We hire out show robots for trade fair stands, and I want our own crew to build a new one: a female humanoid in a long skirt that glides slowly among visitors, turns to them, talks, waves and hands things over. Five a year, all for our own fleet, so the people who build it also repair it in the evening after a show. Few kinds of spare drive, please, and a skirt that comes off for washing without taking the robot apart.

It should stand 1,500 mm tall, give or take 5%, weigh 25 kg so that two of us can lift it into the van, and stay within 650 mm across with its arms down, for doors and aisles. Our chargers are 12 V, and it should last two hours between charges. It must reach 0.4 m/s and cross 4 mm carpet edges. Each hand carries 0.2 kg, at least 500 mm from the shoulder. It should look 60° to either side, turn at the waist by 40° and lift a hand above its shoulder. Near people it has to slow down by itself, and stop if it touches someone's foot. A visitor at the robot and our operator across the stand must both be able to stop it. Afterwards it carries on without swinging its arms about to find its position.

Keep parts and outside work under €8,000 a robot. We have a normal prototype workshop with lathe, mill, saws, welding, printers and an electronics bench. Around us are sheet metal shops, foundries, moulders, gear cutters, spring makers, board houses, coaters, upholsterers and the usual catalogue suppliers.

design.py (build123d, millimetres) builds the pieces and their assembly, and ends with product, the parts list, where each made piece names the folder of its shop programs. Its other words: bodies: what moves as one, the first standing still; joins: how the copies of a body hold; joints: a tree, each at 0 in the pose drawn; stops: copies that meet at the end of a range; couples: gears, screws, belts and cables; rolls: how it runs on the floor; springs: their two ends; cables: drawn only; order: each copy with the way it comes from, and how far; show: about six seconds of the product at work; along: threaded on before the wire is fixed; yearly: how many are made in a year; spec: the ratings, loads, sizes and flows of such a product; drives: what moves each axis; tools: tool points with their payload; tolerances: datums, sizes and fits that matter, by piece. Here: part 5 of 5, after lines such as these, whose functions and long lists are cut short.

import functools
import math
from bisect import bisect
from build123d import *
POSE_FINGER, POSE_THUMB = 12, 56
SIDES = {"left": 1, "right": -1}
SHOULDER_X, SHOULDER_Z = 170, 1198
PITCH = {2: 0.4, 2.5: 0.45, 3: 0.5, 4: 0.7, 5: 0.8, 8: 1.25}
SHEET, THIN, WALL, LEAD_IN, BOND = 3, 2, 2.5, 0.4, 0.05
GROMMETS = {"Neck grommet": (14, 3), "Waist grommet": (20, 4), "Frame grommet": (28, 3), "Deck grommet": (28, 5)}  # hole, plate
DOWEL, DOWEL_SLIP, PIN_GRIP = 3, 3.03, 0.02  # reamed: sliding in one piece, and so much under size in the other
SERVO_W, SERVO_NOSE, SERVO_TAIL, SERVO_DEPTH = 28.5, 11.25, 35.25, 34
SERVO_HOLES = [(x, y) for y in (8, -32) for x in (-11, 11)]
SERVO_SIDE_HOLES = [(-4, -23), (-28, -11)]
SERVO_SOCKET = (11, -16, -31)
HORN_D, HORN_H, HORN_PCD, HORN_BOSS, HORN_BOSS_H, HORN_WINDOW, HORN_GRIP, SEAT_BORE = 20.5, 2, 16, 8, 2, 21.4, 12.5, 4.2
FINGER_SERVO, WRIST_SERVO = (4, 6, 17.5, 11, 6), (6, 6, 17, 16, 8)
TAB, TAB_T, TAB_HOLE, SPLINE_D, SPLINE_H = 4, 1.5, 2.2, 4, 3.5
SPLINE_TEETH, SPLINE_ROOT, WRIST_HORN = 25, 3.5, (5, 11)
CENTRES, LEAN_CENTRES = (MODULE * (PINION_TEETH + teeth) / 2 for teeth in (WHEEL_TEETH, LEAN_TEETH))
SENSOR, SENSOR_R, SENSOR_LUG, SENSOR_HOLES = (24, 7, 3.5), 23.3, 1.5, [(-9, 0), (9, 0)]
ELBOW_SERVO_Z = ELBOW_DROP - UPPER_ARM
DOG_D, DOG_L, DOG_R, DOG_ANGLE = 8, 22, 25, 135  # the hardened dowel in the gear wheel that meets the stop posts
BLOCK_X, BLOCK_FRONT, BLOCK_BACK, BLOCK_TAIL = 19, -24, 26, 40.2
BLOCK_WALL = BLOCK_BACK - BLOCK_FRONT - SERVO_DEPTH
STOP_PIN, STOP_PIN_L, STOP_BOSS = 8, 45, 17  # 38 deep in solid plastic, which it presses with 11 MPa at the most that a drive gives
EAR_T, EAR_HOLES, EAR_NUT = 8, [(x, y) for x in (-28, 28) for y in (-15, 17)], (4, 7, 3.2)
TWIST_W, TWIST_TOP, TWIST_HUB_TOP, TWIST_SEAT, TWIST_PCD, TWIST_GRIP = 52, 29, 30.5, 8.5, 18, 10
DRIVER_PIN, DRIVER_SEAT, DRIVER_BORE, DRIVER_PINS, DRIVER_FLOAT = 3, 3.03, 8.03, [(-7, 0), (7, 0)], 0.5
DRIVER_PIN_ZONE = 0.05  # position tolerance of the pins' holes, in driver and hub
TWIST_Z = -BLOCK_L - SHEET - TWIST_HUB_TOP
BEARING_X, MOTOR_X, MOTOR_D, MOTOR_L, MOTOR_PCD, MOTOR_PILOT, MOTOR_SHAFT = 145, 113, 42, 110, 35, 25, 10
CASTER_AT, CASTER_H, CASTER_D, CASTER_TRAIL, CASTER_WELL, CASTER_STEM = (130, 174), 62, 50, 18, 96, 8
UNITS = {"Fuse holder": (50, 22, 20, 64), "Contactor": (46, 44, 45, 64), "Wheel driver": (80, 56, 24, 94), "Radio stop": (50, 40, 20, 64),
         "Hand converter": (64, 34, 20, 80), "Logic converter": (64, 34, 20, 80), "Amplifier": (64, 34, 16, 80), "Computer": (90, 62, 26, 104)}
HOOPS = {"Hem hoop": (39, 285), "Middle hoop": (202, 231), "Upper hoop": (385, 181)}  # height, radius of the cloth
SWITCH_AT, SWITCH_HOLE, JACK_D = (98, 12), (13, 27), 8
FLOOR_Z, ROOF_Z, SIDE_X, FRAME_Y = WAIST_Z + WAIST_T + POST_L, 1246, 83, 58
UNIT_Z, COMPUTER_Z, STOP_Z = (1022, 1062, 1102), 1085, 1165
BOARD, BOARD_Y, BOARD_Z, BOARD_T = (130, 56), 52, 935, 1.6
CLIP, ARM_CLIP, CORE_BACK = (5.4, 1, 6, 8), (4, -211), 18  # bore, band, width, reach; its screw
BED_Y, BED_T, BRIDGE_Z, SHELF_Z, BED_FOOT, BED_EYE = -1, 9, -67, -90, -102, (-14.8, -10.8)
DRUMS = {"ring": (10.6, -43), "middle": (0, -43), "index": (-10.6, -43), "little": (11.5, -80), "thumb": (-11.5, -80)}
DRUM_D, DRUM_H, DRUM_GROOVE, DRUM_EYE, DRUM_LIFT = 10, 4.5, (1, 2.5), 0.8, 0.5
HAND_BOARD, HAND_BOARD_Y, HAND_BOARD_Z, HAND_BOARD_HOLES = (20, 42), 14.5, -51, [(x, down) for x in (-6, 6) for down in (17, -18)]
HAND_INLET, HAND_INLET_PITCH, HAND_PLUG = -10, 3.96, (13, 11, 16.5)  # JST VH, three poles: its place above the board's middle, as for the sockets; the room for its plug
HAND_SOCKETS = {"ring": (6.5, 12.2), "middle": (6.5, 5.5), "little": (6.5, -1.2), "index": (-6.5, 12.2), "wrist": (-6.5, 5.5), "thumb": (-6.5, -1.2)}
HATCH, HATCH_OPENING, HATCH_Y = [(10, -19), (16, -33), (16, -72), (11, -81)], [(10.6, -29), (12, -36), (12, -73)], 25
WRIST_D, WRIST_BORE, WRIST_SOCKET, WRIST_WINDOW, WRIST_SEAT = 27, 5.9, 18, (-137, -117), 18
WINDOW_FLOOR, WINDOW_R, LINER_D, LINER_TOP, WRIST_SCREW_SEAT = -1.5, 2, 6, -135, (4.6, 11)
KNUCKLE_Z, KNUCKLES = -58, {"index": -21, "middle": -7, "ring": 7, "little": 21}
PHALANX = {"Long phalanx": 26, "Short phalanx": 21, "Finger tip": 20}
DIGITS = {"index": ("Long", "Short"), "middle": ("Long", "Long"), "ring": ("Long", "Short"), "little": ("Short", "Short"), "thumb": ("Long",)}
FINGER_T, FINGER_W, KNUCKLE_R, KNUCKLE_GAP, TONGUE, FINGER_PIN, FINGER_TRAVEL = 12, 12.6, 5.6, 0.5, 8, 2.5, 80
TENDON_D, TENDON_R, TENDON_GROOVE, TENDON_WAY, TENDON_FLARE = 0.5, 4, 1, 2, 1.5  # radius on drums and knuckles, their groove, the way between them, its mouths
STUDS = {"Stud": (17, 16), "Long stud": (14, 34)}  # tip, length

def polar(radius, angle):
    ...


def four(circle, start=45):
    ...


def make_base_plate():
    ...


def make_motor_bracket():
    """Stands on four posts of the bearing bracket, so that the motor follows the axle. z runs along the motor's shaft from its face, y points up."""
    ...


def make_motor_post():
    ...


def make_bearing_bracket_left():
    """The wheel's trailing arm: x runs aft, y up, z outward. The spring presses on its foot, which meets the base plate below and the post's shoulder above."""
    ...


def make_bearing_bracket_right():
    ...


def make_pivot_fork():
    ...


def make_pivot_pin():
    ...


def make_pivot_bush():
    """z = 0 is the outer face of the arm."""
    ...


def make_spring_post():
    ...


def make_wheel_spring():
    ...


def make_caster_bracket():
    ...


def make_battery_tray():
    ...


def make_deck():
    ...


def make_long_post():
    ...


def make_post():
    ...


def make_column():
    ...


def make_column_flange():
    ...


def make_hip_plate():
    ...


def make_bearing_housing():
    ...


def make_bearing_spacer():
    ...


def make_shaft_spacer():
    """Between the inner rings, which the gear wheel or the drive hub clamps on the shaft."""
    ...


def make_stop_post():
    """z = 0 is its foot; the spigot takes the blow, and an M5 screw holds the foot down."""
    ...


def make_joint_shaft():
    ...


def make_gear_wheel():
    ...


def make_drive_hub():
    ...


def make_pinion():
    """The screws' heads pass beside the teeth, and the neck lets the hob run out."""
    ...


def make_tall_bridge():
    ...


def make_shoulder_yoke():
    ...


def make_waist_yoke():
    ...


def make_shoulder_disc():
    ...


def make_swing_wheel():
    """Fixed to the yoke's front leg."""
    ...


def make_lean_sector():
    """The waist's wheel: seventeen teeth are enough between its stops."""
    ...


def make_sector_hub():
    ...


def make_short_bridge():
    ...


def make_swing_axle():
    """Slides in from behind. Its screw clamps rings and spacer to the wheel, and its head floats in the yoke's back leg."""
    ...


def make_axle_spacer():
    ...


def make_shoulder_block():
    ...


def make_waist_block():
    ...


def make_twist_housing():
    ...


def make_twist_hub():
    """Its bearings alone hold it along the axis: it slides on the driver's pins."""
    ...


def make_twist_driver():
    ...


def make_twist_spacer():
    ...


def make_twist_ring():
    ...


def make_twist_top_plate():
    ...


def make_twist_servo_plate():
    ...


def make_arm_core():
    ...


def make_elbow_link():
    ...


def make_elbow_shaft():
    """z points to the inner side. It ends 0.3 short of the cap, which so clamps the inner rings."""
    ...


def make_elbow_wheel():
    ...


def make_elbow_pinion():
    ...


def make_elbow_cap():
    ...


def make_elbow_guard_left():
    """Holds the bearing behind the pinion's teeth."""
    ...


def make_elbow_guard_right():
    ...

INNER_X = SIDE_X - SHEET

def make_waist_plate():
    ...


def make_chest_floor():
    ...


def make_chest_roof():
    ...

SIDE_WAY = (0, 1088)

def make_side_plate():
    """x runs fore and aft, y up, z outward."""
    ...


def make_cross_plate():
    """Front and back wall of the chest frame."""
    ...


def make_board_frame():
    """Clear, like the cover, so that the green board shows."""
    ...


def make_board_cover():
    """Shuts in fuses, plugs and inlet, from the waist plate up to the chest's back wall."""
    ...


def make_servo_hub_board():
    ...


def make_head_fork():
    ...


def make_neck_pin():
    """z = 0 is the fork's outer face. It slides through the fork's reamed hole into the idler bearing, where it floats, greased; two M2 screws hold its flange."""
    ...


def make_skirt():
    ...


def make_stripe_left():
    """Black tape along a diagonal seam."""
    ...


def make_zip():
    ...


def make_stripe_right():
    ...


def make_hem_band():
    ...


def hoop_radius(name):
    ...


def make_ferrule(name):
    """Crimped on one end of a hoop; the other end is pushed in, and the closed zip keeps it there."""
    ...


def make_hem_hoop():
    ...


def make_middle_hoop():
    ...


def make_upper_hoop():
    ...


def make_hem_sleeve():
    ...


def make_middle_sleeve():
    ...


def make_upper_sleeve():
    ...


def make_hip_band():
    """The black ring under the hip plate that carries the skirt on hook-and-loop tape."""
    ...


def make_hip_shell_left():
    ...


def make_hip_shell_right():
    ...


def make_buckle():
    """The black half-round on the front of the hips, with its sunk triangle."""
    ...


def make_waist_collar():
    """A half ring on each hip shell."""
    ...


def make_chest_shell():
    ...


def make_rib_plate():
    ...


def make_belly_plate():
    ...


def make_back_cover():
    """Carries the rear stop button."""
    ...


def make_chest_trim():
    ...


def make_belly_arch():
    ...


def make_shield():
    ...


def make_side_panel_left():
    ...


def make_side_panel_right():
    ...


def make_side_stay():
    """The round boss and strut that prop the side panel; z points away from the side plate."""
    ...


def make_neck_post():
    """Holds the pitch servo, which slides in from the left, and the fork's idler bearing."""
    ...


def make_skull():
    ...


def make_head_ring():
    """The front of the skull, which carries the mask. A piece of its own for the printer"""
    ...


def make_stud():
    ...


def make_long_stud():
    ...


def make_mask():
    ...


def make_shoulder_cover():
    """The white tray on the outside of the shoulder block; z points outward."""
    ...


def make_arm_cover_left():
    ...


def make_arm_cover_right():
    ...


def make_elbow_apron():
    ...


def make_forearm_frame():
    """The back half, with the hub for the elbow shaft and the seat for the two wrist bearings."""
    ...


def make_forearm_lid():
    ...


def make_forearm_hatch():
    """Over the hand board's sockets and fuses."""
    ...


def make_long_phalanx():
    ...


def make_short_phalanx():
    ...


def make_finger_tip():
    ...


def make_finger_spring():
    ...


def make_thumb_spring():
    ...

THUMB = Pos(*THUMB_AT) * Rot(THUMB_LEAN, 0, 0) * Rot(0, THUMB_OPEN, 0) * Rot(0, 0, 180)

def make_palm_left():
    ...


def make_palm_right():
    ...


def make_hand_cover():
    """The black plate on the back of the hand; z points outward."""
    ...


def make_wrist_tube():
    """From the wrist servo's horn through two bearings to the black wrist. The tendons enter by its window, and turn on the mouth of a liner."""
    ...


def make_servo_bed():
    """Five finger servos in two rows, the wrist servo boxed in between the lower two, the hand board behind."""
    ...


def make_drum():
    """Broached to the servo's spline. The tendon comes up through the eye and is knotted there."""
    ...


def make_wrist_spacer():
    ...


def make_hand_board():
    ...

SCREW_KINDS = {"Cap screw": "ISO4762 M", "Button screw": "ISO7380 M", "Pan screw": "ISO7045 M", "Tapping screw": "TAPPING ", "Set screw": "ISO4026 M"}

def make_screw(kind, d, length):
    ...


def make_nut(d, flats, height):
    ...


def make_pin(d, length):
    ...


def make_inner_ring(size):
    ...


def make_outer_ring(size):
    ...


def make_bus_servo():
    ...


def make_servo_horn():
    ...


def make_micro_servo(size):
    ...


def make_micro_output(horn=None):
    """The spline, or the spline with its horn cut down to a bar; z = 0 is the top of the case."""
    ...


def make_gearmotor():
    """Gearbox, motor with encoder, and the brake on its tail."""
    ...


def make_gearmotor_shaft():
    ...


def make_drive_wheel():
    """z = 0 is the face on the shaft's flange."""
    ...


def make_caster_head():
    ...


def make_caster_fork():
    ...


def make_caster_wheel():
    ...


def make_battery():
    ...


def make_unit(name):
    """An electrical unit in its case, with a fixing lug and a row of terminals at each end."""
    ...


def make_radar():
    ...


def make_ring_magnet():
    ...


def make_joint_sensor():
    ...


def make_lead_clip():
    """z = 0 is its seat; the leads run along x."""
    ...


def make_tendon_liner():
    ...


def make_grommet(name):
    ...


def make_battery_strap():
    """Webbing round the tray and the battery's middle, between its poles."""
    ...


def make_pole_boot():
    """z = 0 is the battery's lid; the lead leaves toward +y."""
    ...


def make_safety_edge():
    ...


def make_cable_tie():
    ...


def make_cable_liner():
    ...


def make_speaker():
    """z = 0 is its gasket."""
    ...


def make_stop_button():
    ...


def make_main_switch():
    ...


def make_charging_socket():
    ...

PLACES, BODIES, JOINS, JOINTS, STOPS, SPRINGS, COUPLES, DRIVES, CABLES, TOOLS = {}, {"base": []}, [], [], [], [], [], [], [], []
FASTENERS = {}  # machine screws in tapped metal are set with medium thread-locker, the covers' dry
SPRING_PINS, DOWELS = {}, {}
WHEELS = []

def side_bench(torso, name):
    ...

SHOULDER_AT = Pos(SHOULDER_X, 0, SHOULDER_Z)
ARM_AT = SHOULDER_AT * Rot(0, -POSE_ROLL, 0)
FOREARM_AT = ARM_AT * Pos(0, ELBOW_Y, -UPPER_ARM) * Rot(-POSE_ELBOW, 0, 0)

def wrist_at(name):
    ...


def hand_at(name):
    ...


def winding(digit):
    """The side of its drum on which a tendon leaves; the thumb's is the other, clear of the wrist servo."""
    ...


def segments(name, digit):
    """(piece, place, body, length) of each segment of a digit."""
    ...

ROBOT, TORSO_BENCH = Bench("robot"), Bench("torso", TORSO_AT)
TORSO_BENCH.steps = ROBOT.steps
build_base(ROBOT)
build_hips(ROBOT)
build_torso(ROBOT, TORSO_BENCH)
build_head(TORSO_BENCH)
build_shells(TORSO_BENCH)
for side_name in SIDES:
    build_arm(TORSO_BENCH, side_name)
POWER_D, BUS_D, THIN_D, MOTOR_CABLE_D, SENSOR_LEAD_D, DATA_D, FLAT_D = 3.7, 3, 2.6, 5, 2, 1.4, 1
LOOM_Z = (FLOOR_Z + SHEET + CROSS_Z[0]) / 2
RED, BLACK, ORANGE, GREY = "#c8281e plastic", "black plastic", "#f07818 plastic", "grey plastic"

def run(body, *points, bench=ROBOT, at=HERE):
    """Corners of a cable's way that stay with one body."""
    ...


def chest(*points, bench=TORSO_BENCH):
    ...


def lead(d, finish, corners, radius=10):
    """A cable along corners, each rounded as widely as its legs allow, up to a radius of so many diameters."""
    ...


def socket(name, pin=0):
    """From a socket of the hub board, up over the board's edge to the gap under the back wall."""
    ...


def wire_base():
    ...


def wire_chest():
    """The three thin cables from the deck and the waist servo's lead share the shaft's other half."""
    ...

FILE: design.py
def wire_arm(name):
    bench, (pitch, roll, twist, elbow) = side_bench(TORSO_BENCH, name), (f"{name} {joint}" for joint in ("shoulder pitch", "shoulder roll", "arm twist", "elbow"))
    side, (across_servo, along, depth) = SIDES[name], SERVO_SOCKET
    converter, level = SHEET - FRAME_Y + UNITS["Hand converter"][2], UNIT_Z[1 if side > 0 else 2]

    def arm(body, *points, at=ARM_AT):
        return run(body, *points, bench=bench, at=at)

    def over_shoulder(y, out):
        """In two layers through the hollow shaft, up between the yoke's legs and down the outside."""
        return (chest((30 - out, y, SHOULDER_Z - 24), (30 - out, y, SHOULDER_Z + out), bench=bench) + arm(pitch, (-44, y, out), (-31 - out, y, out), (-31 - out, y + 8, 36 + out), at=SHOULDER_AT)
                + arm(roll, (28 + out, 1.2 * y + 18, 34 + out), (48 + out, 1.4 * y + 24, 8), (43 + out, 1.4 * y + 26, -50)))

    def from_hub(joint, y):
        return chest(*socket(joint)) + chest((46, 15 + 2 * y, LOOM_Z), (45, 15 + 2 * y, 1110), bench=bench) + over_shoulder(y, -1.6)

    def to_hand(k):
        """Down the back of the arm, through a clip on each side of the elbow, to one pole of the hand's plug. The loop between the clips is 150 long; the bent elbow takes 133."""
        (bore, band, _, reach), lane, (u, v) = CLIP, 2.8 * k, {-1: (0, 1.9), 0: (-1.35, -0.2), 1: (1.35, -0.2)}[k]
        x, pole, z, plug = ARM_CLIP[0] - reach + u, side * (0, 1, -1)[k] * HAND_INLET_PITCH, HAND_BOARD_Z + HAND_INLET, HAND_BOARD_Y + BOARD_T
        upper, lower = (seat + band + bore / 2 + v for seat in (CORE_BACK, HATCH_Y + THIN))
        return (over_shoulder(-lane, 1.6) + arm(roll, (54 + lane, 24, -85), (50 + lane, 48, -122))
                + arm(twist, (lane, 58 + lane, -146 - lane), (x, upper, -190), (x, upper, -232), (x - 20, 62 + v, -262))
                + arm(elbow, (x - 20, 72 + v, -6), (x, lower, -2), (x, lower, -38), (pole, 48, -46), (pole, 48, z), (pole, plug + HAND_PLUG[2], z), (pole, plug, z), at=FOREARM_AT))

    x, z, way = SIDE_X - depth, SHOULDER_Z - CENTRES + along, SIDE_WAY[1]
    lead(BUS_D, ORANGE, chest(*socket(pitch)) + chest((54, 10, LOOM_Z), (58, -6, way), (104, -6, way), (104, -46, way), (x, -46, z), (x, -across_servo, z), bench=bench))
    inner, level_z = INNER_X - SENSOR[2] - 1, SHOULDER_Z - SENSOR_R
    lead(SENSOR_LEAD_D, ORANGE, chest((inner + 1, SENSOR[0] / 4, level_z), (inner - 1, 27, level_z), (70, 27, 1120), (60, 6, way), (104, 6, way), (104, 46, way), (x, 46, z), (x, across_servo, z), bench=bench))
    y, z, face = BLOCK_FRONT + BLOCK_WALL - depth, along - CENTRES, BLOCK_FRONT - SENSOR[2] - 0.5
    lead(SENSOR_LEAD_D, ORANGE, arm(roll, (-SENSOR[0] / 4, face + 0.5, -SENSOR_R), (-16, face, -SENSOR_R), (-30, face, -30), (-24, 10, z), (-24, 42, z), (-across_servo, 42, z), (-across_servo, y, z)))
    lead(BUS_D, ORANGE, from_hub(roll, 3.1) + arm(roll, (42, 44, -98), (18, 58, -102), (across_servo, 52, z), (across_servo, y, z)))
    lead(BUS_D, ORANGE, from_hub(twist, 0) + arm(roll, (40, 33, -76), (-35, 38, -76), (-36, -36, -78), (32, -37, -78), (46, 0, -102), (50, 38, -112))
         + arm(twist, (14, 58, -160), (across_servo, -along, -168), (across_servo, -along, TWIST_Z + depth)))
    x, z = -SERVO_DEPTH / 2 - depth, ELBOW_SERVO_Z - along
    lead(BUS_D, ORANGE, from_hub(elbow, -3.1) + arm(roll, (46, 26, -85), (42, 52, -122)) + arm(twist, (10, 66, -150), (x, 32, -200), (x, 32, z), (x, across_servo, z)))
    lead(POWER_D, GREY, chest(*socket(f"{name} hand")) + chest((-24, 16, LOOM_Z), (-16, -4, level - 34), (-26, -14, level), (-26, converter, level), bench=bench))
    lead(DATA_D, GREY, chest(*socket(f"{name} hand", 4)) + chest((-19, 22, LOOM_Z - 4), (12, 18 + 2 * side, 1090), bench=bench) + to_hand(-1))
    for k, finish in enumerate((BLACK, RED)):
        lead(THIN_D, finish, chest((26, converter, level + 10 * k - 5), (26, -18 - 4 * k, level + 10 * k - 5), bench=bench) + to_hand(k))
    back, edge, over = BED_Y + FINGER_SERVO[3], HAND_BOARD[0] / 2 + 1, HAND_BOARD_Y + BOARD_T + 3.5
    for servo, (x, up) in HAND_SOCKETS.items():  # each round the board's edge, or over it from below
        z, side = HAND_BOARD_Z + up, math.copysign(1, x)
        if servo == "wrist":
            start = [(-5, WRIST_SERVO[2], -84), (-5, over + 1, -84), (-9, over + 1, -72), (-9, over + 1, z)]
        elif DRUMS[servo][1] < BRIDGE_Z:
            start = [(side * 9, back, -80), (side * 9, over - 1, -80), (side * 9, over - 1, z)]
        elif servo == "middle":
            start = [(0, back, z), (0, back + 2.5, z), (edge, back + 2.5, z), (edge, over, z)]
        else:
            start = [(side * edge, back, z), (side * edge, over, z)]
        lead(FLAT_D, ORANGE, arm(elbow, *start, (x, start[-1][1], z), (x, HAND_BOARD_Y + BOARD_T + 1, z), at=FOREARM_AT))


def thread_tendons(name):
    """One tendon closes each digit, from its drum through the wrist and the palm to the knot in its tip; its turn round the drum is left out"""
    bench, reach, middle = side_bench(TORSO_BENCH, name), KNUCKLE_R + KNUCKLE_GAP, (TENDON_D - TENDON_WAY) / 2
    y = BED_Y - FINGER_SERVO[4] - DRUM_LIFT - sum(DRUM_GROOVE) / 2
    for k, digit in enumerate(DIGITS):
        (x, z), curl, (u, v) = DRUMS[digit], POSE_THUMB if digit == "thumb" else POSE_FINGER, polar(1.6, 72 * k)
        eyes = [(x / 4 + 1, sum(BED_EYE) / 2 + 0.6, level) for level in (BRIDGE_Z, SHELF_Z - 2) if z > BRIDGE_Z]
        palm, wound = [(u, v, 11), (u, v, -4)], x + winding(digit) * TENDON_R
        if digit == "thumb":
            palm += [(u, v - 1, -12), *(tuple((THUMB * Pos(p)).position) for p in ((2, -22, 13), (middle, -1, 12.5), (middle, 0, 10), (middle, 0, reach)))]
        else:
            palm += [(middle, 0.15 * KNUCKLES[digit], -20), *((middle, KNUCKLES[digit], up) for up in (-34, -38, KNUCKLE_Z + reach))]
        runs = [(f"{name} {digit} drum", FOREARM_AT, [(wound, y, z)]), (f"{name} elbow", FOREARM_AT, [(wound, y, z - 5), *eyes]),
                (f"{name} wrist", wrist_at(name), [(u, -8 + v / 3, WRIST_WINDOW[1] - 4), (u, v, LINER_TOP + 3)]), (f"{name} wrist", hand_at(name), palm)]
        corner = polar(-TENDON_R / math.cos(math.asin((TENDON_R + middle) / reach) - math.radians(curl / 2)), curl / 2)
        runs += [(body, at, [(corner[0], 0, corner[1]), (middle, 0, -reach), (middle, 0, -reach - 4 if piece == "Finger tip" else reach - length)])
                 for piece, at, body, length in segments(name, digit)]
        lead(TENDON_D, "black cord", [stop for body, at, points in runs for stop in run(body, *points, bench=bench, at=at)], TENDON_R / TENDON_D)


wire_base()
wire_chest()
for side_name in SIDES:
    wire_arm(side_name)
    thread_tendons(side_name)


def made(material, finish, *names):
    return {name: {"folder": name.lower().replace(" ", "_"), "material": material, "finish": finish} for name in names}


def female(size, start, end):
    return {"male": False, "d": size, "pitch": PITCH[size], "from": list(start), "to": list(end)}


def bought(name, finish, material, grams, threads=()):
    return {"bought": name, "finish": finish, "material": material, "grams": grams, **({"threads": list(threads)} if threads else {})}


ALUMINIUM, BENDING_ALUMINIUM, STEEL = "aluminium 6061-T6", "aluminium 5052-H32", "mild steel S235"
BUS_SERVO = "bus servo 12 V 2.3 A, 0.82 N m rated, 4.1 N m stall, 46 rpm, 353:1 gearbox, magnetic encoder, overload cut-off"
FINGER_MOTOR, WRIST_MOTOR = "slim micro bus servo 6 V 1 A, 0.34 N m, 300 degrees", "micro bus servo 6 V 2 A, 0.9 N m"
GEARMOTOR, CASTER = "geared DC motor 12 V 40 W, 50:1, 4 N m, 65 rpm, keyed shaft, with encoder and spring-applied brake, 1.25 N m at the output, hand release", "swivel caster 50 mm with stem M8 x 15"
STOP_BUTTON = "emergency stop button 22 mm, latching, normally closed, 12 V 6 A"
SERVO_THREADS = [*(female(2.5, (x, y, z), (x, y, z + depth)) for x, y in SERVO_HOLES for z, depth in ((0, -5), (-SERVO_DEPTH, 5))),
                 *(female(2.5, (side * SERVO_W / 2, y, z), (side * (SERVO_W / 2 - 5), y, z)) for y, z in SERVO_SIDE_HOLES for side in (-1, 1))]
SPLINE_THREAD = [female(2, (0, 0, SPLINE_H), (0, 0, -2.5))]

PIECES = {
    **made(STEEL, "#e6dfcf paint", "Base plate"),
    **made(STEEL, "zinc steel", "Motor bracket", "Bearing bracket left", "Bearing bracket right", "Pivot fork", "Battery tray", "Twist driver"),
    **made(BENDING_ALUMINIUM, "aluminium", "Caster bracket", "Deck", "Column flange", "Hip plate", "Chest floor", "Chest roof", "Cross plate", "Twist top plate", "Twist servo plate", "Twist ring"),
    **made(BENDING_ALUMINIUM, "white paint", "Waist yoke", "Shoulder yoke", "Waist plate", "Side plate", "Elbow link"),
    **made(BENDING_ALUMINIUM, "black paint", "Head fork"),
    **made("aluminium 6063-T6", "aluminium", "Column"),
    **made(ALUMINIUM, "aluminium", "Long post", "Bearing housing", "Bearing spacer", "Joint shaft", "Drive hub", "Swing axle", "Sector hub", "Twist hub",
           "Shaft spacer", "Axle spacer", "Twist spacer", "Wrist spacer", "Spring post", "Motor post", "Drum"),
    **made(ALUMINIUM, "black paint", "Post", "Shoulder disc", "Elbow cap", "Wrist tube"),
    **made("aluminium 7075-T6", "aluminium", "Gear wheel", "Swing wheel", "Lean sector"),
    **made("steel C45", "steel", "Pinion"),
    **made("steel C45", "blackened steel", "Neck pin"),
    **made("stainless steel 303", "stainless steel", "Elbow shaft", "Pivot pin", "Stop post"),
    **made("acetal (POM)", "white plastic", "Elbow pinion", "Pivot bush"),
    **made("PA6", "white plastic", "Elbow wheel"),
    **made("spring steel", "steel", *HOOPS, "Wheel spring"),
    **{name: {**piece, "flexible": True} for name, piece in made("spring steel", "steel", "Finger spring", "Thumb spring").items()},
    **made("fabric", "white fabric", "Skirt", "Hem sleeve", "Middle sleeve", "Upper sleeve"),
    **made("fabric", "black fabric", "Stripe left", "Stripe right", "Hem band"),
    **made("ABS", "black plastic", "Waist collar"),
    **made("PETG", "white plastic", "Hip shell left", "Hip shell right", "Chest shell", "Rib plate", "Belly plate", "Back cover", "Shield", "Side panel left", "Side panel right",
           "Side stay", "Shoulder cover", "Arm cover left", "Arm cover right", "Elbow guard left", "Elbow guard right", "Forearm frame", "Forearm lid", "Forearm hatch"),
    **made("PETG", "black plastic", "Hip band", "Buckle", "Chest trim", "Belly arch", "Waist block", "Shoulder block", "Short bridge", "Tall bridge", "Twist housing", "Arm core", "Neck post"),
    **made("PETG", "clear", "Board frame", "Board cover"),
    **made("rubber EPDM", "white rubber", "Elbow apron"),
    **made("resin", "white plastic", "Mask", "Palm left", "Palm right", *PHALANX, "Servo bed"),
    **made("resin", "black plastic", "Skull", "Head ring", *STUDS, "Hand cover"),
    **made("FR4", "green plastic", "Servo hub board", "Hand board"),
    "Bus servo": bought(BUS_SERVO, "black plastic", "aluminium", 76, SERVO_THREADS),
    "Servo horn": bought(BUS_SERVO, "black paint", "aluminium", 6, [female(2, (x, y, HORN_H), (x, y, -3)) for x, y in four(HORN_PCD, 0)]),
    "Finger servo": bought(FINGER_MOTOR, "black plastic", "aluminium", 9),
    "Finger servo spline": bought(FINGER_MOTOR, "steel", "steel", 0.6, SPLINE_THREAD),
    "Wrist servo": bought(WRIST_MOTOR, "black plastic", "aluminium", 19),
    "Wrist servo horn": bought(WRIST_MOTOR, "aluminium", "aluminium", 1, SPLINE_THREAD),
    "Gearmotor": bought(GEARMOTOR, "steel", "steel", 680, [female(4, (x, y, 0), (x, y, -8)) for x, y in four(MOTOR_PCD)]),
    "Gearmotor shaft": bought(GEARMOTOR, "steel", "steel", 25),
    "Drive wheel": bought("robot wheel 150 x 25, rubber tyre on a flanged hub", "black rubber", "PA6", 290),
    "Caster head": bought(CASTER, "zinc steel", "steel", 35, [{"male": True, "d": 8, "pitch": PITCH[8], "from": [0, 0, CASTER_H], "to": [0, 0, CASTER_H + 15]}]),
    "Caster fork": bought(CASTER, "zinc steel", "steel", 60),
    "Caster wheel": bought(CASTER, "grey plastic", "PA6", 40),
    "Battery": bought("sealed lead battery 12 V 20 Ah", "dark grey plastic", "ABS", 5700),
    "Fuse holder": bought("fuse holder with blade fuses, 40 A, 5 A and 5 A", "black plastic", "PA6", 30),
    "Contactor": bought("contactor 12 V coil with diode, 80 A", "black plastic", "PA6", 130),
    "Wheel driver": bought("dual motor driver 12 V 2 x 15 A, serial, with encoder, stop and slow inputs and two brake outputs", "aluminium", "aluminium", 110),
    "Radio stop": bought("radio stop receiver 12 V, relay 10 A, with hand transmitter, opens when the signal is lost for 0.5 s", "grey plastic", "ABS", 45),
    "Hand converter": bought("step-down converter 12 V to 6 V 10 A, with current limit", "aluminium", "aluminium", 60),
    "Logic converter": bought("step-down converter 12 V to 5 V 5 A", "aluminium", "aluminium", 50),
    "Amplifier": bought("audio amplifier 5 V 3 W", "aluminium", "aluminium", 30),
    "Computer": bought("single-board computer 5 V 8 W with radio link, in a finned case", "aluminium", "aluminium", 130),
    "Speaker": bought("boxed speaker 24 x 44, 8 ohm 2 W, with foam gasket", "black plastic", "ABS", 12),
    "Stop button": bought(STOP_BUTTON, "red plastic", "PA6", 40, [{"male": True, "d": 22, "pitch": 1, "from": [0, 0, 0], "to": [0, 0, -16]}]),
    "Stop nut": bought("ring nut M22x1", "black plastic", "PA6", 2, [{"male": False, "d": 22, "pitch": 1, "from": [0, 0, 0], "to": [0, 0, 4]}]),
    "Main switch": bought("snap-in rocker switch 12 V 16 A", "#f07818 plastic", "PA6", 12),
    "Charging socket": {"bought": "JACK 5.5x2.1"}, "Socket nut": {"bought": "ISO4035 M8x1"},
    **{name: bought(f"push-in rubber grommet {hole} x {hole - 4} for {plate} mm plate", "black rubber", "rubber", round(hole / 14, 1)) for name, (hole, plate) in GROMMETS.items()},
    "Battery strap": bought("polyester webbing strap 25 x 600 with plastic cam buckle", "black fabric", "fabric", 20),
    "Pole boot": bought("insulating boot for a battery terminal", "red rubber", "rubber", 4),
    "Safety edge": bought("rubber safety edge with contact strip, 1.8 m, 18 deep, for 4 mm plate", "#e6dfcf plastic", "rubber", 290),
    "Zip": bought("open-ended coil zip, 780 long", "white fabric", "fabric", 14),
    **{name.replace("hoop", "ferrule"): bought(f"crimp ferrule 4 x 50, curved to a radius of {hoop_radius(name):g}", "stainless steel", "stainless steel 304", 2.2) for name in HOOPS},
    "Cable tie": bought("cable tie 4.8 x 200", "black plastic", "PA6", 1.4),
    "Cable liner": bought("PTFE sleeve 13 x 12 x 71", "white plastic", "PTFE", 3),
    "Tendon liner": bought("PTFE sleeve 6 x 5 x 25", "white plastic", "PTFE", 0.5),
    "Lead clip": bought("nylon P-clip for a 5 mm bundle", "white plastic", "PA6", 0.3),
    "Radar": bought("60 GHz radar proximity switch 12 V 1 W, 120 degrees, range set to 0.9 m", "black plastic", "ABS", 18),
    "Ring magnet": bought("diametral ring magnet 31 x 38 x 3, plastic-bonded", "dark grey plastic", "ferrite", 4),
    "Joint sensor": bought("absolute off-axis magnetic angle encoder 12 V, 12 bit, for the servo bus, with lead", "black plastic", "PA6", 2),
    "Caster nut": {"bought": "ISO4032 M8"}, "Ear nut": {"bought": "ISO4032 M4"},
    **{name: {"bought": f"ISO2338 {d}x{length}"} for name, (d, length) in DOWELS.items() if d == DOWEL},
    f"Hardened dowel {DOG_D}x{DOG_L}": bought(f"hardened dowel pin ISO 8734 {DOG_D}x{DOG_L}", "steel", "bearing steel 100Cr6", 8.6),
    f"Pull dowel {STOP_PIN}x{STOP_PIN_L}": bought(f"dowel pin with extraction thread ISO 8733 {STOP_PIN}x{STOP_PIN_L}", "steel", "steel", 16.5),
    **{name: bought(f"spring pin ISO 8752 {d}x{length}", "steel", "spring steel", round(0.004 * d * d * length, 1)) for name, (d, length) in SPRING_PINS.items()},
    "Finger pin": {"bought": "ISO2338 2.5x12"}, "Driver pin": {"bought": "ISO2338 3x10"},
    "Knuckle pin": bought("ground steel pin 2.5 h6 x 55", "steel", "steel", 2.1),
    **{f"Bearing {size} {ring} ring": {"bought": f"BEARING {size}"} for size in ("6805", "6801", "695", "624") for ring in ("inner", "outer")},
    **{f"Bearing F688 {ring} ring": bought("flanged ball bearing F688ZZ 8x16x5", "steel", "steel", 2) for ring in ("inner", "outer")},
    **{f"Bearing 6704 {ring} ring": bought("thin ball bearing 6704ZZ 20x27x4", "steel", "steel", 3) for ring in ("inner", "outer")},
    **{name: {"bought": f"{SCREW_KINDS[kind]}{d}x{length}"} for name, (kind, d, length) in FASTENERS.items()},
}


def fingers(name, angle):
    return {f"{name} {digit} drum": angle for digit in DIGITS}


def copies(name, shape):
    return [at * shape for at in PLACES[name]]


def screws(name):
    return copies(name, make_screw(*FASTENERS[name]))


def spring_pins(name):
    return copies(name, make_pin(*SPRING_PINS[name]))


def dowels(name):
    return copies(name, make_pin(*DOWELS[name]))


if __name__ == "__main__":
    assembly = Compound(children=[
        *copies("Base plate", make_base_plate()),  # Base plate
        *copies("Safety edge", make_safety_edge()),  # Safety edge
        *copies("Long post", make_long_post()),  # Long post
        *copies("Pivot fork", make_pivot_fork()),  # Pivot fork
        *copies("Bearing bracket left", make_bearing_bracket_left()),  # Bearing bracket left
        *copies("Bearing bracket right", make_bearing_bracket_right()),  # Bearing bracket right
        *copies("Pivot bush", make_pivot_bush()),  # Pivot bush
        *copies("Pivot pin", make_pivot_pin()),  # Pivot pin
        *copies("Wheel spring", make_wheel_spring()),  # Wheel spring
        *copies("Spring post", make_spring_post()),  # Spring post
        *copies("Bearing housing", make_bearing_housing()),  # Bearing housing
        *copies("Bearing 6805 outer ring", make_outer_ring("6805")),  # Bearing 6805 outer ring
        *copies("Bearing 6805 inner ring", make_inner_ring("6805")),  # Bearing 6805 inner ring
        *copies("Bearing spacer", make_bearing_spacer()),  # Bearing spacer
        *copies("Joint shaft", make_joint_shaft()),  # Joint shaft
        *copies("Shaft spacer", make_shaft_spacer()),  # Shaft spacer
        *copies("Drive hub", make_drive_hub()),  # Drive hub
        *copies("Motor post", make_motor_post()),  # Motor post
        *copies("Motor bracket", make_motor_bracket()),  # Motor bracket
        *copies("Gearmotor", make_gearmotor()),  # Gearmotor
        *copies("Gearmotor shaft", make_gearmotor_shaft()),  # Gearmotor shaft
        *copies("Drive wheel", make_drive_wheel()),  # Drive wheel
        *copies("Caster bracket", make_caster_bracket()),  # Caster bracket
        *copies("Caster head", make_caster_head()),  # Caster head
        *copies("Caster fork", make_caster_fork()),  # Caster fork
        *copies("Caster wheel", make_caster_wheel()),  # Caster wheel
        *copies("Caster nut", make_nut(CASTER_STEM, 13, 6.8)),  # Caster nut
        *copies("Battery tray", make_battery_tray()),  # Battery tray
        *copies("Deck", make_deck()),  # Deck
        *copies("Deck grommet", make_grommet("Deck grommet")),  # Deck grommet
        *copies("Fuse holder", make_unit("Fuse holder")),  # Fuse holder
        *copies("Contactor", make_unit("Contactor")),  # Contactor
        *copies("Wheel driver", make_unit("Wheel driver")),  # Wheel driver
        *copies("Radio stop", make_unit("Radio stop")),  # Radio stop
        *copies("Column", make_column()),  # Column
        *copies("Column flange", make_column_flange()),  # Column flange
        *copies("Radar", make_radar()),  # Radar
        *copies("Post", make_post()),  # Post
        *copies("Cable tie", make_cable_tie()),  # Cable tie
        *copies("Battery", make_battery()),  # Battery
        *copies("Battery strap", make_battery_strap()),  # Battery strap
        *copies("Pole boot", make_pole_boot()),  # Pole boot
        *copies("Hip plate", make_hip_plate()),  # Hip plate
        *copies("Frame grommet", make_grommet("Frame grommet")),  # Frame grommet
        *copies("Stop post", make_stop_post()),  # Stop post
        *copies("Bus servo", make_bus_servo()),  # Bus servo
        *copies("Servo horn", make_servo_horn()),  # Servo horn
        *copies("Pinion", make_pinion()),  # Pinion
        *copies("Gear wheel", make_gear_wheel()),  # Gear wheel
        *copies("Ring magnet", make_ring_magnet()),  # Ring magnet
        *copies("Joint sensor", make_joint_sensor()),  # Joint sensor
        *copies("Cable liner", make_cable_liner()),  # Cable liner
        *copies("Tall bridge", make_tall_bridge()),  # Tall bridge
        *copies("Bearing 695 outer ring", make_outer_ring("695")),  # Bearing 695 outer ring
        *copies("Bearing 695 inner ring", make_inner_ring("695")),  # Bearing 695 inner ring
        *copies("Sector hub", make_sector_hub()),  # Sector hub
        *copies("Lean sector", make_lean_sector()),  # Lean sector
        *copies("Waist yoke", make_waist_yoke()),  # Waist yoke
        *copies("Hip band", make_hip_band()),  # Hip band
        *copies("Skirt", make_skirt()),  # Skirt
        *copies("Hem band", make_hem_band()),  # Hem band
        *copies("Upper hoop", make_upper_hoop()),  # Upper hoop
        *copies("Upper ferrule", make_ferrule("Upper hoop")),  # Upper ferrule
        *copies("Upper sleeve", make_upper_sleeve()),  # Upper sleeve
        *copies("Middle hoop", make_middle_hoop()),  # Middle hoop
        *copies("Middle ferrule", make_ferrule("Middle hoop")),  # Middle ferrule
        *copies("Middle sleeve", make_middle_sleeve()),  # Middle sleeve
        *copies("Hem hoop", make_hem_hoop()),  # Hem hoop
        *copies("Hem ferrule", make_ferrule("Hem hoop")),  # Hem ferrule
        *copies("Hem sleeve", make_hem_sleeve()),  # Hem sleeve
        *copies("Stripe left", make_stripe_left()),  # Stripe left
        *copies("Stripe right", make_stripe_right()),  # Stripe right
        *copies("Zip", make_zip()),  # Zip
        *copies("Waist block", make_waist_block()),  # Waist block
        *copies("Bearing 6801 outer ring", make_outer_ring("6801")),  # Bearing 6801 outer ring
        *copies("Bearing 6801 inner ring", make_inner_ring("6801")),  # Bearing 6801 inner ring
        *copies("Axle spacer", make_axle_spacer()),  # Axle spacer
        *copies("Short bridge", make_short_bridge()),  # Short bridge
        *copies("Waist plate", make_waist_plate()),  # Waist plate
        *copies("Waist grommet", make_grommet("Waist grommet")),  # Waist grommet
        *copies("Ear nut", make_nut(*EAR_NUT)),  # Ear nut
        *copies("Swing axle", make_swing_axle()),  # Swing axle
        *copies("Hip shell left", make_hip_shell_left()),  # Hip shell left
        *copies("Waist collar", make_waist_collar()),  # Waist collar
        *copies("Charging socket", make_charging_socket()),  # Charging socket
        *copies("Socket nut", make_nut(JACK_D, 13, 4)),  # Socket nut
        *copies("Hip shell right", make_hip_shell_right()),  # Hip shell right
        *copies("Main switch", make_main_switch()),  # Main switch
        *copies("Buckle", make_buckle()),  # Buckle
        *copies("Board frame", make_board_frame()),  # Board frame
        *copies("Servo hub board", make_servo_hub_board()),  # Servo hub board
        *copies("Chest floor", make_chest_floor()),  # Chest floor
        *copies("Side plate", make_side_plate()),  # Side plate
        *copies("Chest roof", make_chest_roof()),  # Chest roof
        *copies("Neck grommet", make_grommet("Neck grommet")),  # Neck grommet
        *copies("Twist driver", make_twist_driver()),  # Twist driver
        *copies("Driver pin", make_pin(DRIVER_PIN, 10)),  # Driver pin
        *copies("Twist housing", make_twist_housing()),  # Twist housing
        *copies("Twist hub", make_twist_hub()),  # Twist hub
        *copies("Twist spacer", make_twist_spacer()),  # Twist spacer
        *copies("Twist ring", make_twist_ring()),  # Twist ring
        *copies("Cross plate", make_cross_plate()),  # Cross plate
        *copies("Amplifier", make_unit("Amplifier")),  # Amplifier
        *copies("Hand converter", make_unit("Hand converter")),  # Hand converter
        *copies("Logic converter", make_unit("Logic converter")),  # Logic converter
        *copies("Computer", make_unit("Computer")),  # Computer
        *copies("Side panel left", make_side_panel_left()),  # Side panel left
        *copies("Side stay", make_side_stay()),  # Side stay
        *copies("Side panel right", make_side_panel_right()),  # Side panel right
        *copies("Neck post", make_neck_post()),  # Neck post
        *copies("Bearing 624 outer ring", make_outer_ring("624")),  # Bearing 624 outer ring

        *copies("Bearing 624 inner ring", make_inner_ring("624")),  # Bearing 624 inner ring
        *copies("Skull", make_skull()),  # Skull
        *copies("Head ring", make_head_ring()),  # Head ring
        *copies("Long stud", make_long_stud()),  # Long stud
        *copies("Stud", make_stud()),  # Stud
        *copies("Head fork", make_head_fork()),  # Head fork
        *copies("Mask", make_mask()),  # Mask
        *copies("Neck pin", make_neck_pin()),  # Neck pin
        *copies("Chest shell", make_chest_shell()),  # Chest shell
        *copies("Rib plate", make_rib_plate()),  # Rib plate
        *copies("Belly plate", make_belly_plate()),  # Belly plate
        *copies("Speaker", make_speaker()),  # Speaker
        *copies("Chest trim", make_chest_trim()),  # Chest trim
        *copies("Belly arch", make_belly_arch()),  # Belly arch
        *copies("Shield", make_shield()),  # Shield
        *copies("Back cover", make_back_cover()),  # Back cover
        *copies("Stop button", make_stop_button()),  # Stop button
        *copies("Stop nut", make_nut(22, 27, 4)),  # Stop nut
        *copies("Board cover", make_board_cover()),  # Board cover
        *copies("Shoulder yoke", make_shoulder_yoke()),  # Shoulder yoke
        *copies("Swing wheel", make_swing_wheel()),  # Swing wheel
        *copies("Shoulder disc", make_shoulder_disc()),  # Shoulder disc
        *copies("Shoulder block", make_shoulder_block()),  # Shoulder block
        *copies("Arm core", make_arm_core()),  # Arm core
        *copies("Twist servo plate", make_twist_servo_plate()),  # Twist servo plate
        *copies("Twist top plate", make_twist_top_plate()),  # Twist top plate
        *copies("Elbow link", make_elbow_link()),  # Elbow link
        *copies("Bearing F688 outer ring", make_outer_ring("F688")),  # Bearing F688 outer ring
        *copies("Bearing F688 inner ring", make_inner_ring("F688")),  # Bearing F688 inner ring
        *copies("Elbow guard left", make_elbow_guard_left()),  # Elbow guard left
        *copies("Bearing 6704 outer ring", make_outer_ring("6704")),  # Bearing 6704 outer ring
        *copies("Bearing 6704 inner ring", make_inner_ring("6704")),  # Bearing 6704 inner ring
        *copies("Forearm frame", make_forearm_frame()),  # Forearm frame
        *copies("Servo bed", make_servo_bed()),  # Servo bed
        *copies("Wrist servo", make_micro_servo(WRIST_SERVO)),  # Wrist servo
        *copies("Wrist servo horn", make_micro_output(WRIST_HORN)),  # Wrist servo horn
        *copies("Finger servo", make_micro_servo(FINGER_SERVO)),  # Finger servo
        *copies("Finger servo spline", make_micro_output()),  # Finger servo spline
        *copies("Drum", make_drum()),  # Drum
        *copies("Hand board", make_hand_board()),  # Hand board
        *copies("Wrist spacer", make_wrist_spacer()),  # Wrist spacer
        *copies("Wrist tube", make_wrist_tube()),  # Wrist tube
        *copies("Tendon liner", make_tendon_liner()),  # Tendon liner
        *copies("Palm left", make_palm_left()),  # Palm left
        *copies("Finger tip", make_finger_tip()),  # Finger tip
        *copies("Finger spring", make_finger_spring()),  # Finger spring
        *copies("Short phalanx", make_short_phalanx()),  # Short phalanx
        *copies("Finger pin", make_pin(FINGER_PIN, 12)),  # Finger pin
        *copies("Long phalanx", make_long_phalanx()),  # Long phalanx
        *copies("Thumb spring", make_thumb_spring()),  # Thumb spring
        *copies("Knuckle pin", make_pin(FINGER_PIN, 55)),  # Knuckle pin
        *copies("Hand cover", make_hand_cover()),  # Hand cover
        *copies("Forearm lid", make_forearm_lid()),  # Forearm lid
        *copies("Forearm hatch", make_forearm_hatch()),  # Forearm hatch
        *copies("Lead clip", make_lead_clip()),  # Lead clip
        *copies("Elbow apron", make_elbow_apron()),  # Elbow apron
        *copies("Elbow shaft", make_elbow_shaft()),  # Elbow shaft
        *copies("Elbow wheel", make_elbow_wheel()),  # Elbow wheel
        *copies("Elbow cap", make_elbow_cap()),  # Elbow cap
        *copies("Elbow pinion", make_elbow_pinion()),  # Elbow pinion
        *copies("Arm cover left", make_arm_cover_left()),  # Arm cover left
        *copies("Shoulder cover", make_shoulder_cover()),  # Shoulder cover
        *copies("Elbow guard right", make_elbow_guard_right()),  # Elbow guard right
        *copies("Palm right", make_palm_right()),  # Palm right
        *copies("Arm cover right", make_arm_cover_right()),  # Arm cover right
        *screws("Button screw M2.5x20"),  # Button screw M2.5x20
        *screws("Button screw M2.5x6"),  # Button screw M2.5x6
        *screws("Button screw M2.5x8"),  # Button screw M2.5x8
        *screws("Button screw M3x10"),  # Button screw M3x10
        *screws("Button screw M3x14"),  # Button screw M3x14
        *screws("Button screw M3x20"),  # Button screw M3x20
        *screws("Button screw M3x6"),  # Button screw M3x6
        *screws("Button screw M3x8"),  # Button screw M3x8
        *screws("Button screw M4x10"),  # Button screw M4x10
        *screws("Button screw M4x16"),  # Button screw M4x16
        *screws("Button screw M4x8"),  # Button screw M4x8
        *screws("Button screw M5x10"),  # Button screw M5x10
        *screws("Button screw M5x12"),  # Button screw M5x12
        *screws("Button screw M5x8"),  # Button screw M5x8
        *screws("Cap screw M2x16"),  # Cap screw M2x16
        *screws("Cap screw M2x6"),  # Cap screw M2x6
        *screws("Cap screw M3x25"),  # Cap screw M3x25
        *screws("Cap screw M3x35"),  # Cap screw M3x35
        *screws("Cap screw M4x45"),  # Cap screw M4x45
        *screws("Cap screw M4x6"),  # Cap screw M4x6
        *screws("Cap screw M5x70"),  # Cap screw M5x70
        *screws("Pan screw M2x4"),  # Pan screw M2x4
        *screws("Set screw M4x8"),  # Set screw M4x8
        *screws("Tapping screw 1.7x5"),  # Tapping screw 1.7x5
        *screws("Tapping screw 2.2x16"),  # Tapping screw 2.2x16
        *screws("Tapping screw 2.2x6.5"),  # Tapping screw 2.2x6.5
        *screws("Tapping screw 2.2x9.5"),  # Tapping screw 2.2x9.5
        *screws("Tapping screw 2.9x13"),  # Tapping screw 2.9x13
        *screws("Tapping screw 2.9x16"),  # Tapping screw 2.9x16
        *screws("Tapping screw 2.9x22"),  # Tapping screw 2.9x22
        *screws("Tapping screw 2.9x9.5"),  # Tapping screw 2.9x9.5
        *spring_pins("Spring pin 3.5x16"),  # Spring pin 3.5x16
        *spring_pins("Spring pin 3.5x24"),  # Spring pin 3.5x24
        *dowels("Dowel 3x10"),  # Dowel 3x10
        *dowels("Dowel 3x16"),  # Dowel 3x16
        *dowels("Dowel 3x8"),  # Dowel 3x8
        *dowels("Hardened dowel 8x22"),  # Hardened dowel 8x22
        *dowels("Pull dowel 8x45"),  # Pull dowel 8x45
    ])

product = {
    "name": "Humanoid exhibition robot with skirt",
    "yearly": 5,
    "pieces": PIECES,
    "bodies": BODIES,
    "joins": JOINS,
    "tolerances": {name: {"features": [{"at": [x, y, z], "position": DRIVER_PIN_ZONE} for x, y in DRIVER_PINS]} for name, z in (("Twist driver", SHEET / 2), ("Twist hub", TWIST_SEAT))},
    "joints": JOINTS,
    "stops": STOPS,
    "springs": SPRINGS,
    "couples": COUPLES,
    "drives": DRIVES,
    "tools": TOOLS,
    "rolls": {"along": [0, -1, 0], "wheels": WHEELS},
    # Rails
    #   12 V battery: sealed lead, 20 Ah, its plus pole under a boot, to the fuse holder; the charging socket (4 A) has a 5 A fuse of its own, and minus is tied to the base plate by 4 mm2
    #   12 V logic, 5 A fuse and the main switch: radio stop, contactor coil, logic converter
    #   5 V, 5 A, from the logic converter: computer, amplifier and the hub board's controller; it stays on at a stop
    #   12 V motors, 40 A fuse and the contactor, on 4 mm2 silicone wires: wheel driver (15 A), and up the column and the waist shaft to the servo hub board (26 A at the servos' limits)
    #   6 V, 10 A, from each hand converter, on 0.75 mm2 silicone wires: the hand board of that forearm (7 A if all stall)
    # Stop circuit: logic rail, radio stop relay, rear and front stop buttons in series (twin cable up the column, and another from button to button), contactor coil (grey three-core); any stop, or the main switch, drops the motor rail
    #   a diode on the hub board keeps the 5 V from feeding that rail back
    # Wheel brakes: springs close them when the motor rail drops; the driver's enable input hangs on the contactor's coil, so that a coasting motor can't hold them off
    # Safety edge: twin cable to the wheel driver's stop input, which brakes both motors while the arms stay held
    # Radars, front and back: a three-core cable each to the driver's slow inputs; with anything within 0.9 m it runs 0.15 m/s, and brakes in 5 of the 11 that the edge leaves
    # The driver's ramps are set to 1 m/s2, its stop input to 2.35 m/s2, and its reverse to 0.15 m/s
    # Wheel motors, their encoders and brakes: one channel of the wheel driver each, by an eight-core cable; the driver listens to the computer on a serial cable
    # Servos have their driver and encoder inside, and no brake: at a stop the arms sink against the drag of the gearing (2100:1), and the torso settles on its stop pin
    # Waist yaw, shoulder pitch and shoulder roll each have a joint sensor, on their servo's second socket: no joint has to seek its zero after a stop
    # Every bus servo has a lead of its own from the hub board: three cores of 0.33 mm2, JST EH plugs (3 A) and a 3 A fuse, for 2.3 A at stall
    #   waist lean; waist yaw, down the waist shaft; neck yaw; neck pitch, through the roof's grommet
    #   shoulder pitch, through the side plate; shoulder roll, arm twist and elbow, through the shoulder shaft
    # Each hand: hub board (JST VH, 5 A fuse) to the hand converter, then red (6 V) and black (minus) along the arm; the grey data wire runs from the hub board past the converter
    #   all three end in a latching JST VH plug on the hand board, where every micro servo has a keyed 2 A socket and a resettable 2 A fuse
    # Computer: I2C and 5 V (resettable 0.5 A fuse) by one cable to the hub board, whose level shifter suits its 3.3 V; line cable to the amplifier, and a twin cable on to each speaker
    "cables": CABLES,
    "order": ROBOT.steps,
    "show": [
        {"move": {"roll": 250, "neck yaw": -35, "neck pitch": -12, "waist yaw": -20, "waist lean": -3, "right shoulder pitch": 40, "right shoulder roll": 15, "right elbow": 40}, "seconds": 1.3},
        {"move": {"right shoulder pitch": 80, "right shoulder roll": 35, "right elbow": 85, "right wrist": 50, **fingers("right", -30), "right thumb drum": -100}, "seconds": 1.3},
        {"move": {"right arm twist": 30}, "seconds": 0.5},
        {"move": {"right arm twist": -25}, "seconds": 0.6},
        {"move": {"waist yaw": 15, "neck yaw": 25, "right arm twist": 0, "right shoulder pitch": 50, "left shoulder pitch": 40, "left shoulder roll": 12, "left arm twist": 15, "left elbow": 60, "left wrist": -70, "left thumb drum": -105}, "seconds": 1.3},
        {"move": {**fingers("left", 117), "left thumb drum": -62, "neck pitch": -25, "right shoulder pitch": 15, "right shoulder roll": 8, "right elbow": 40}, "seconds": 1.2},
    ],
    "spec": {"grams": 25000, "volts": 12, "size": [None, None, 1500]},
}
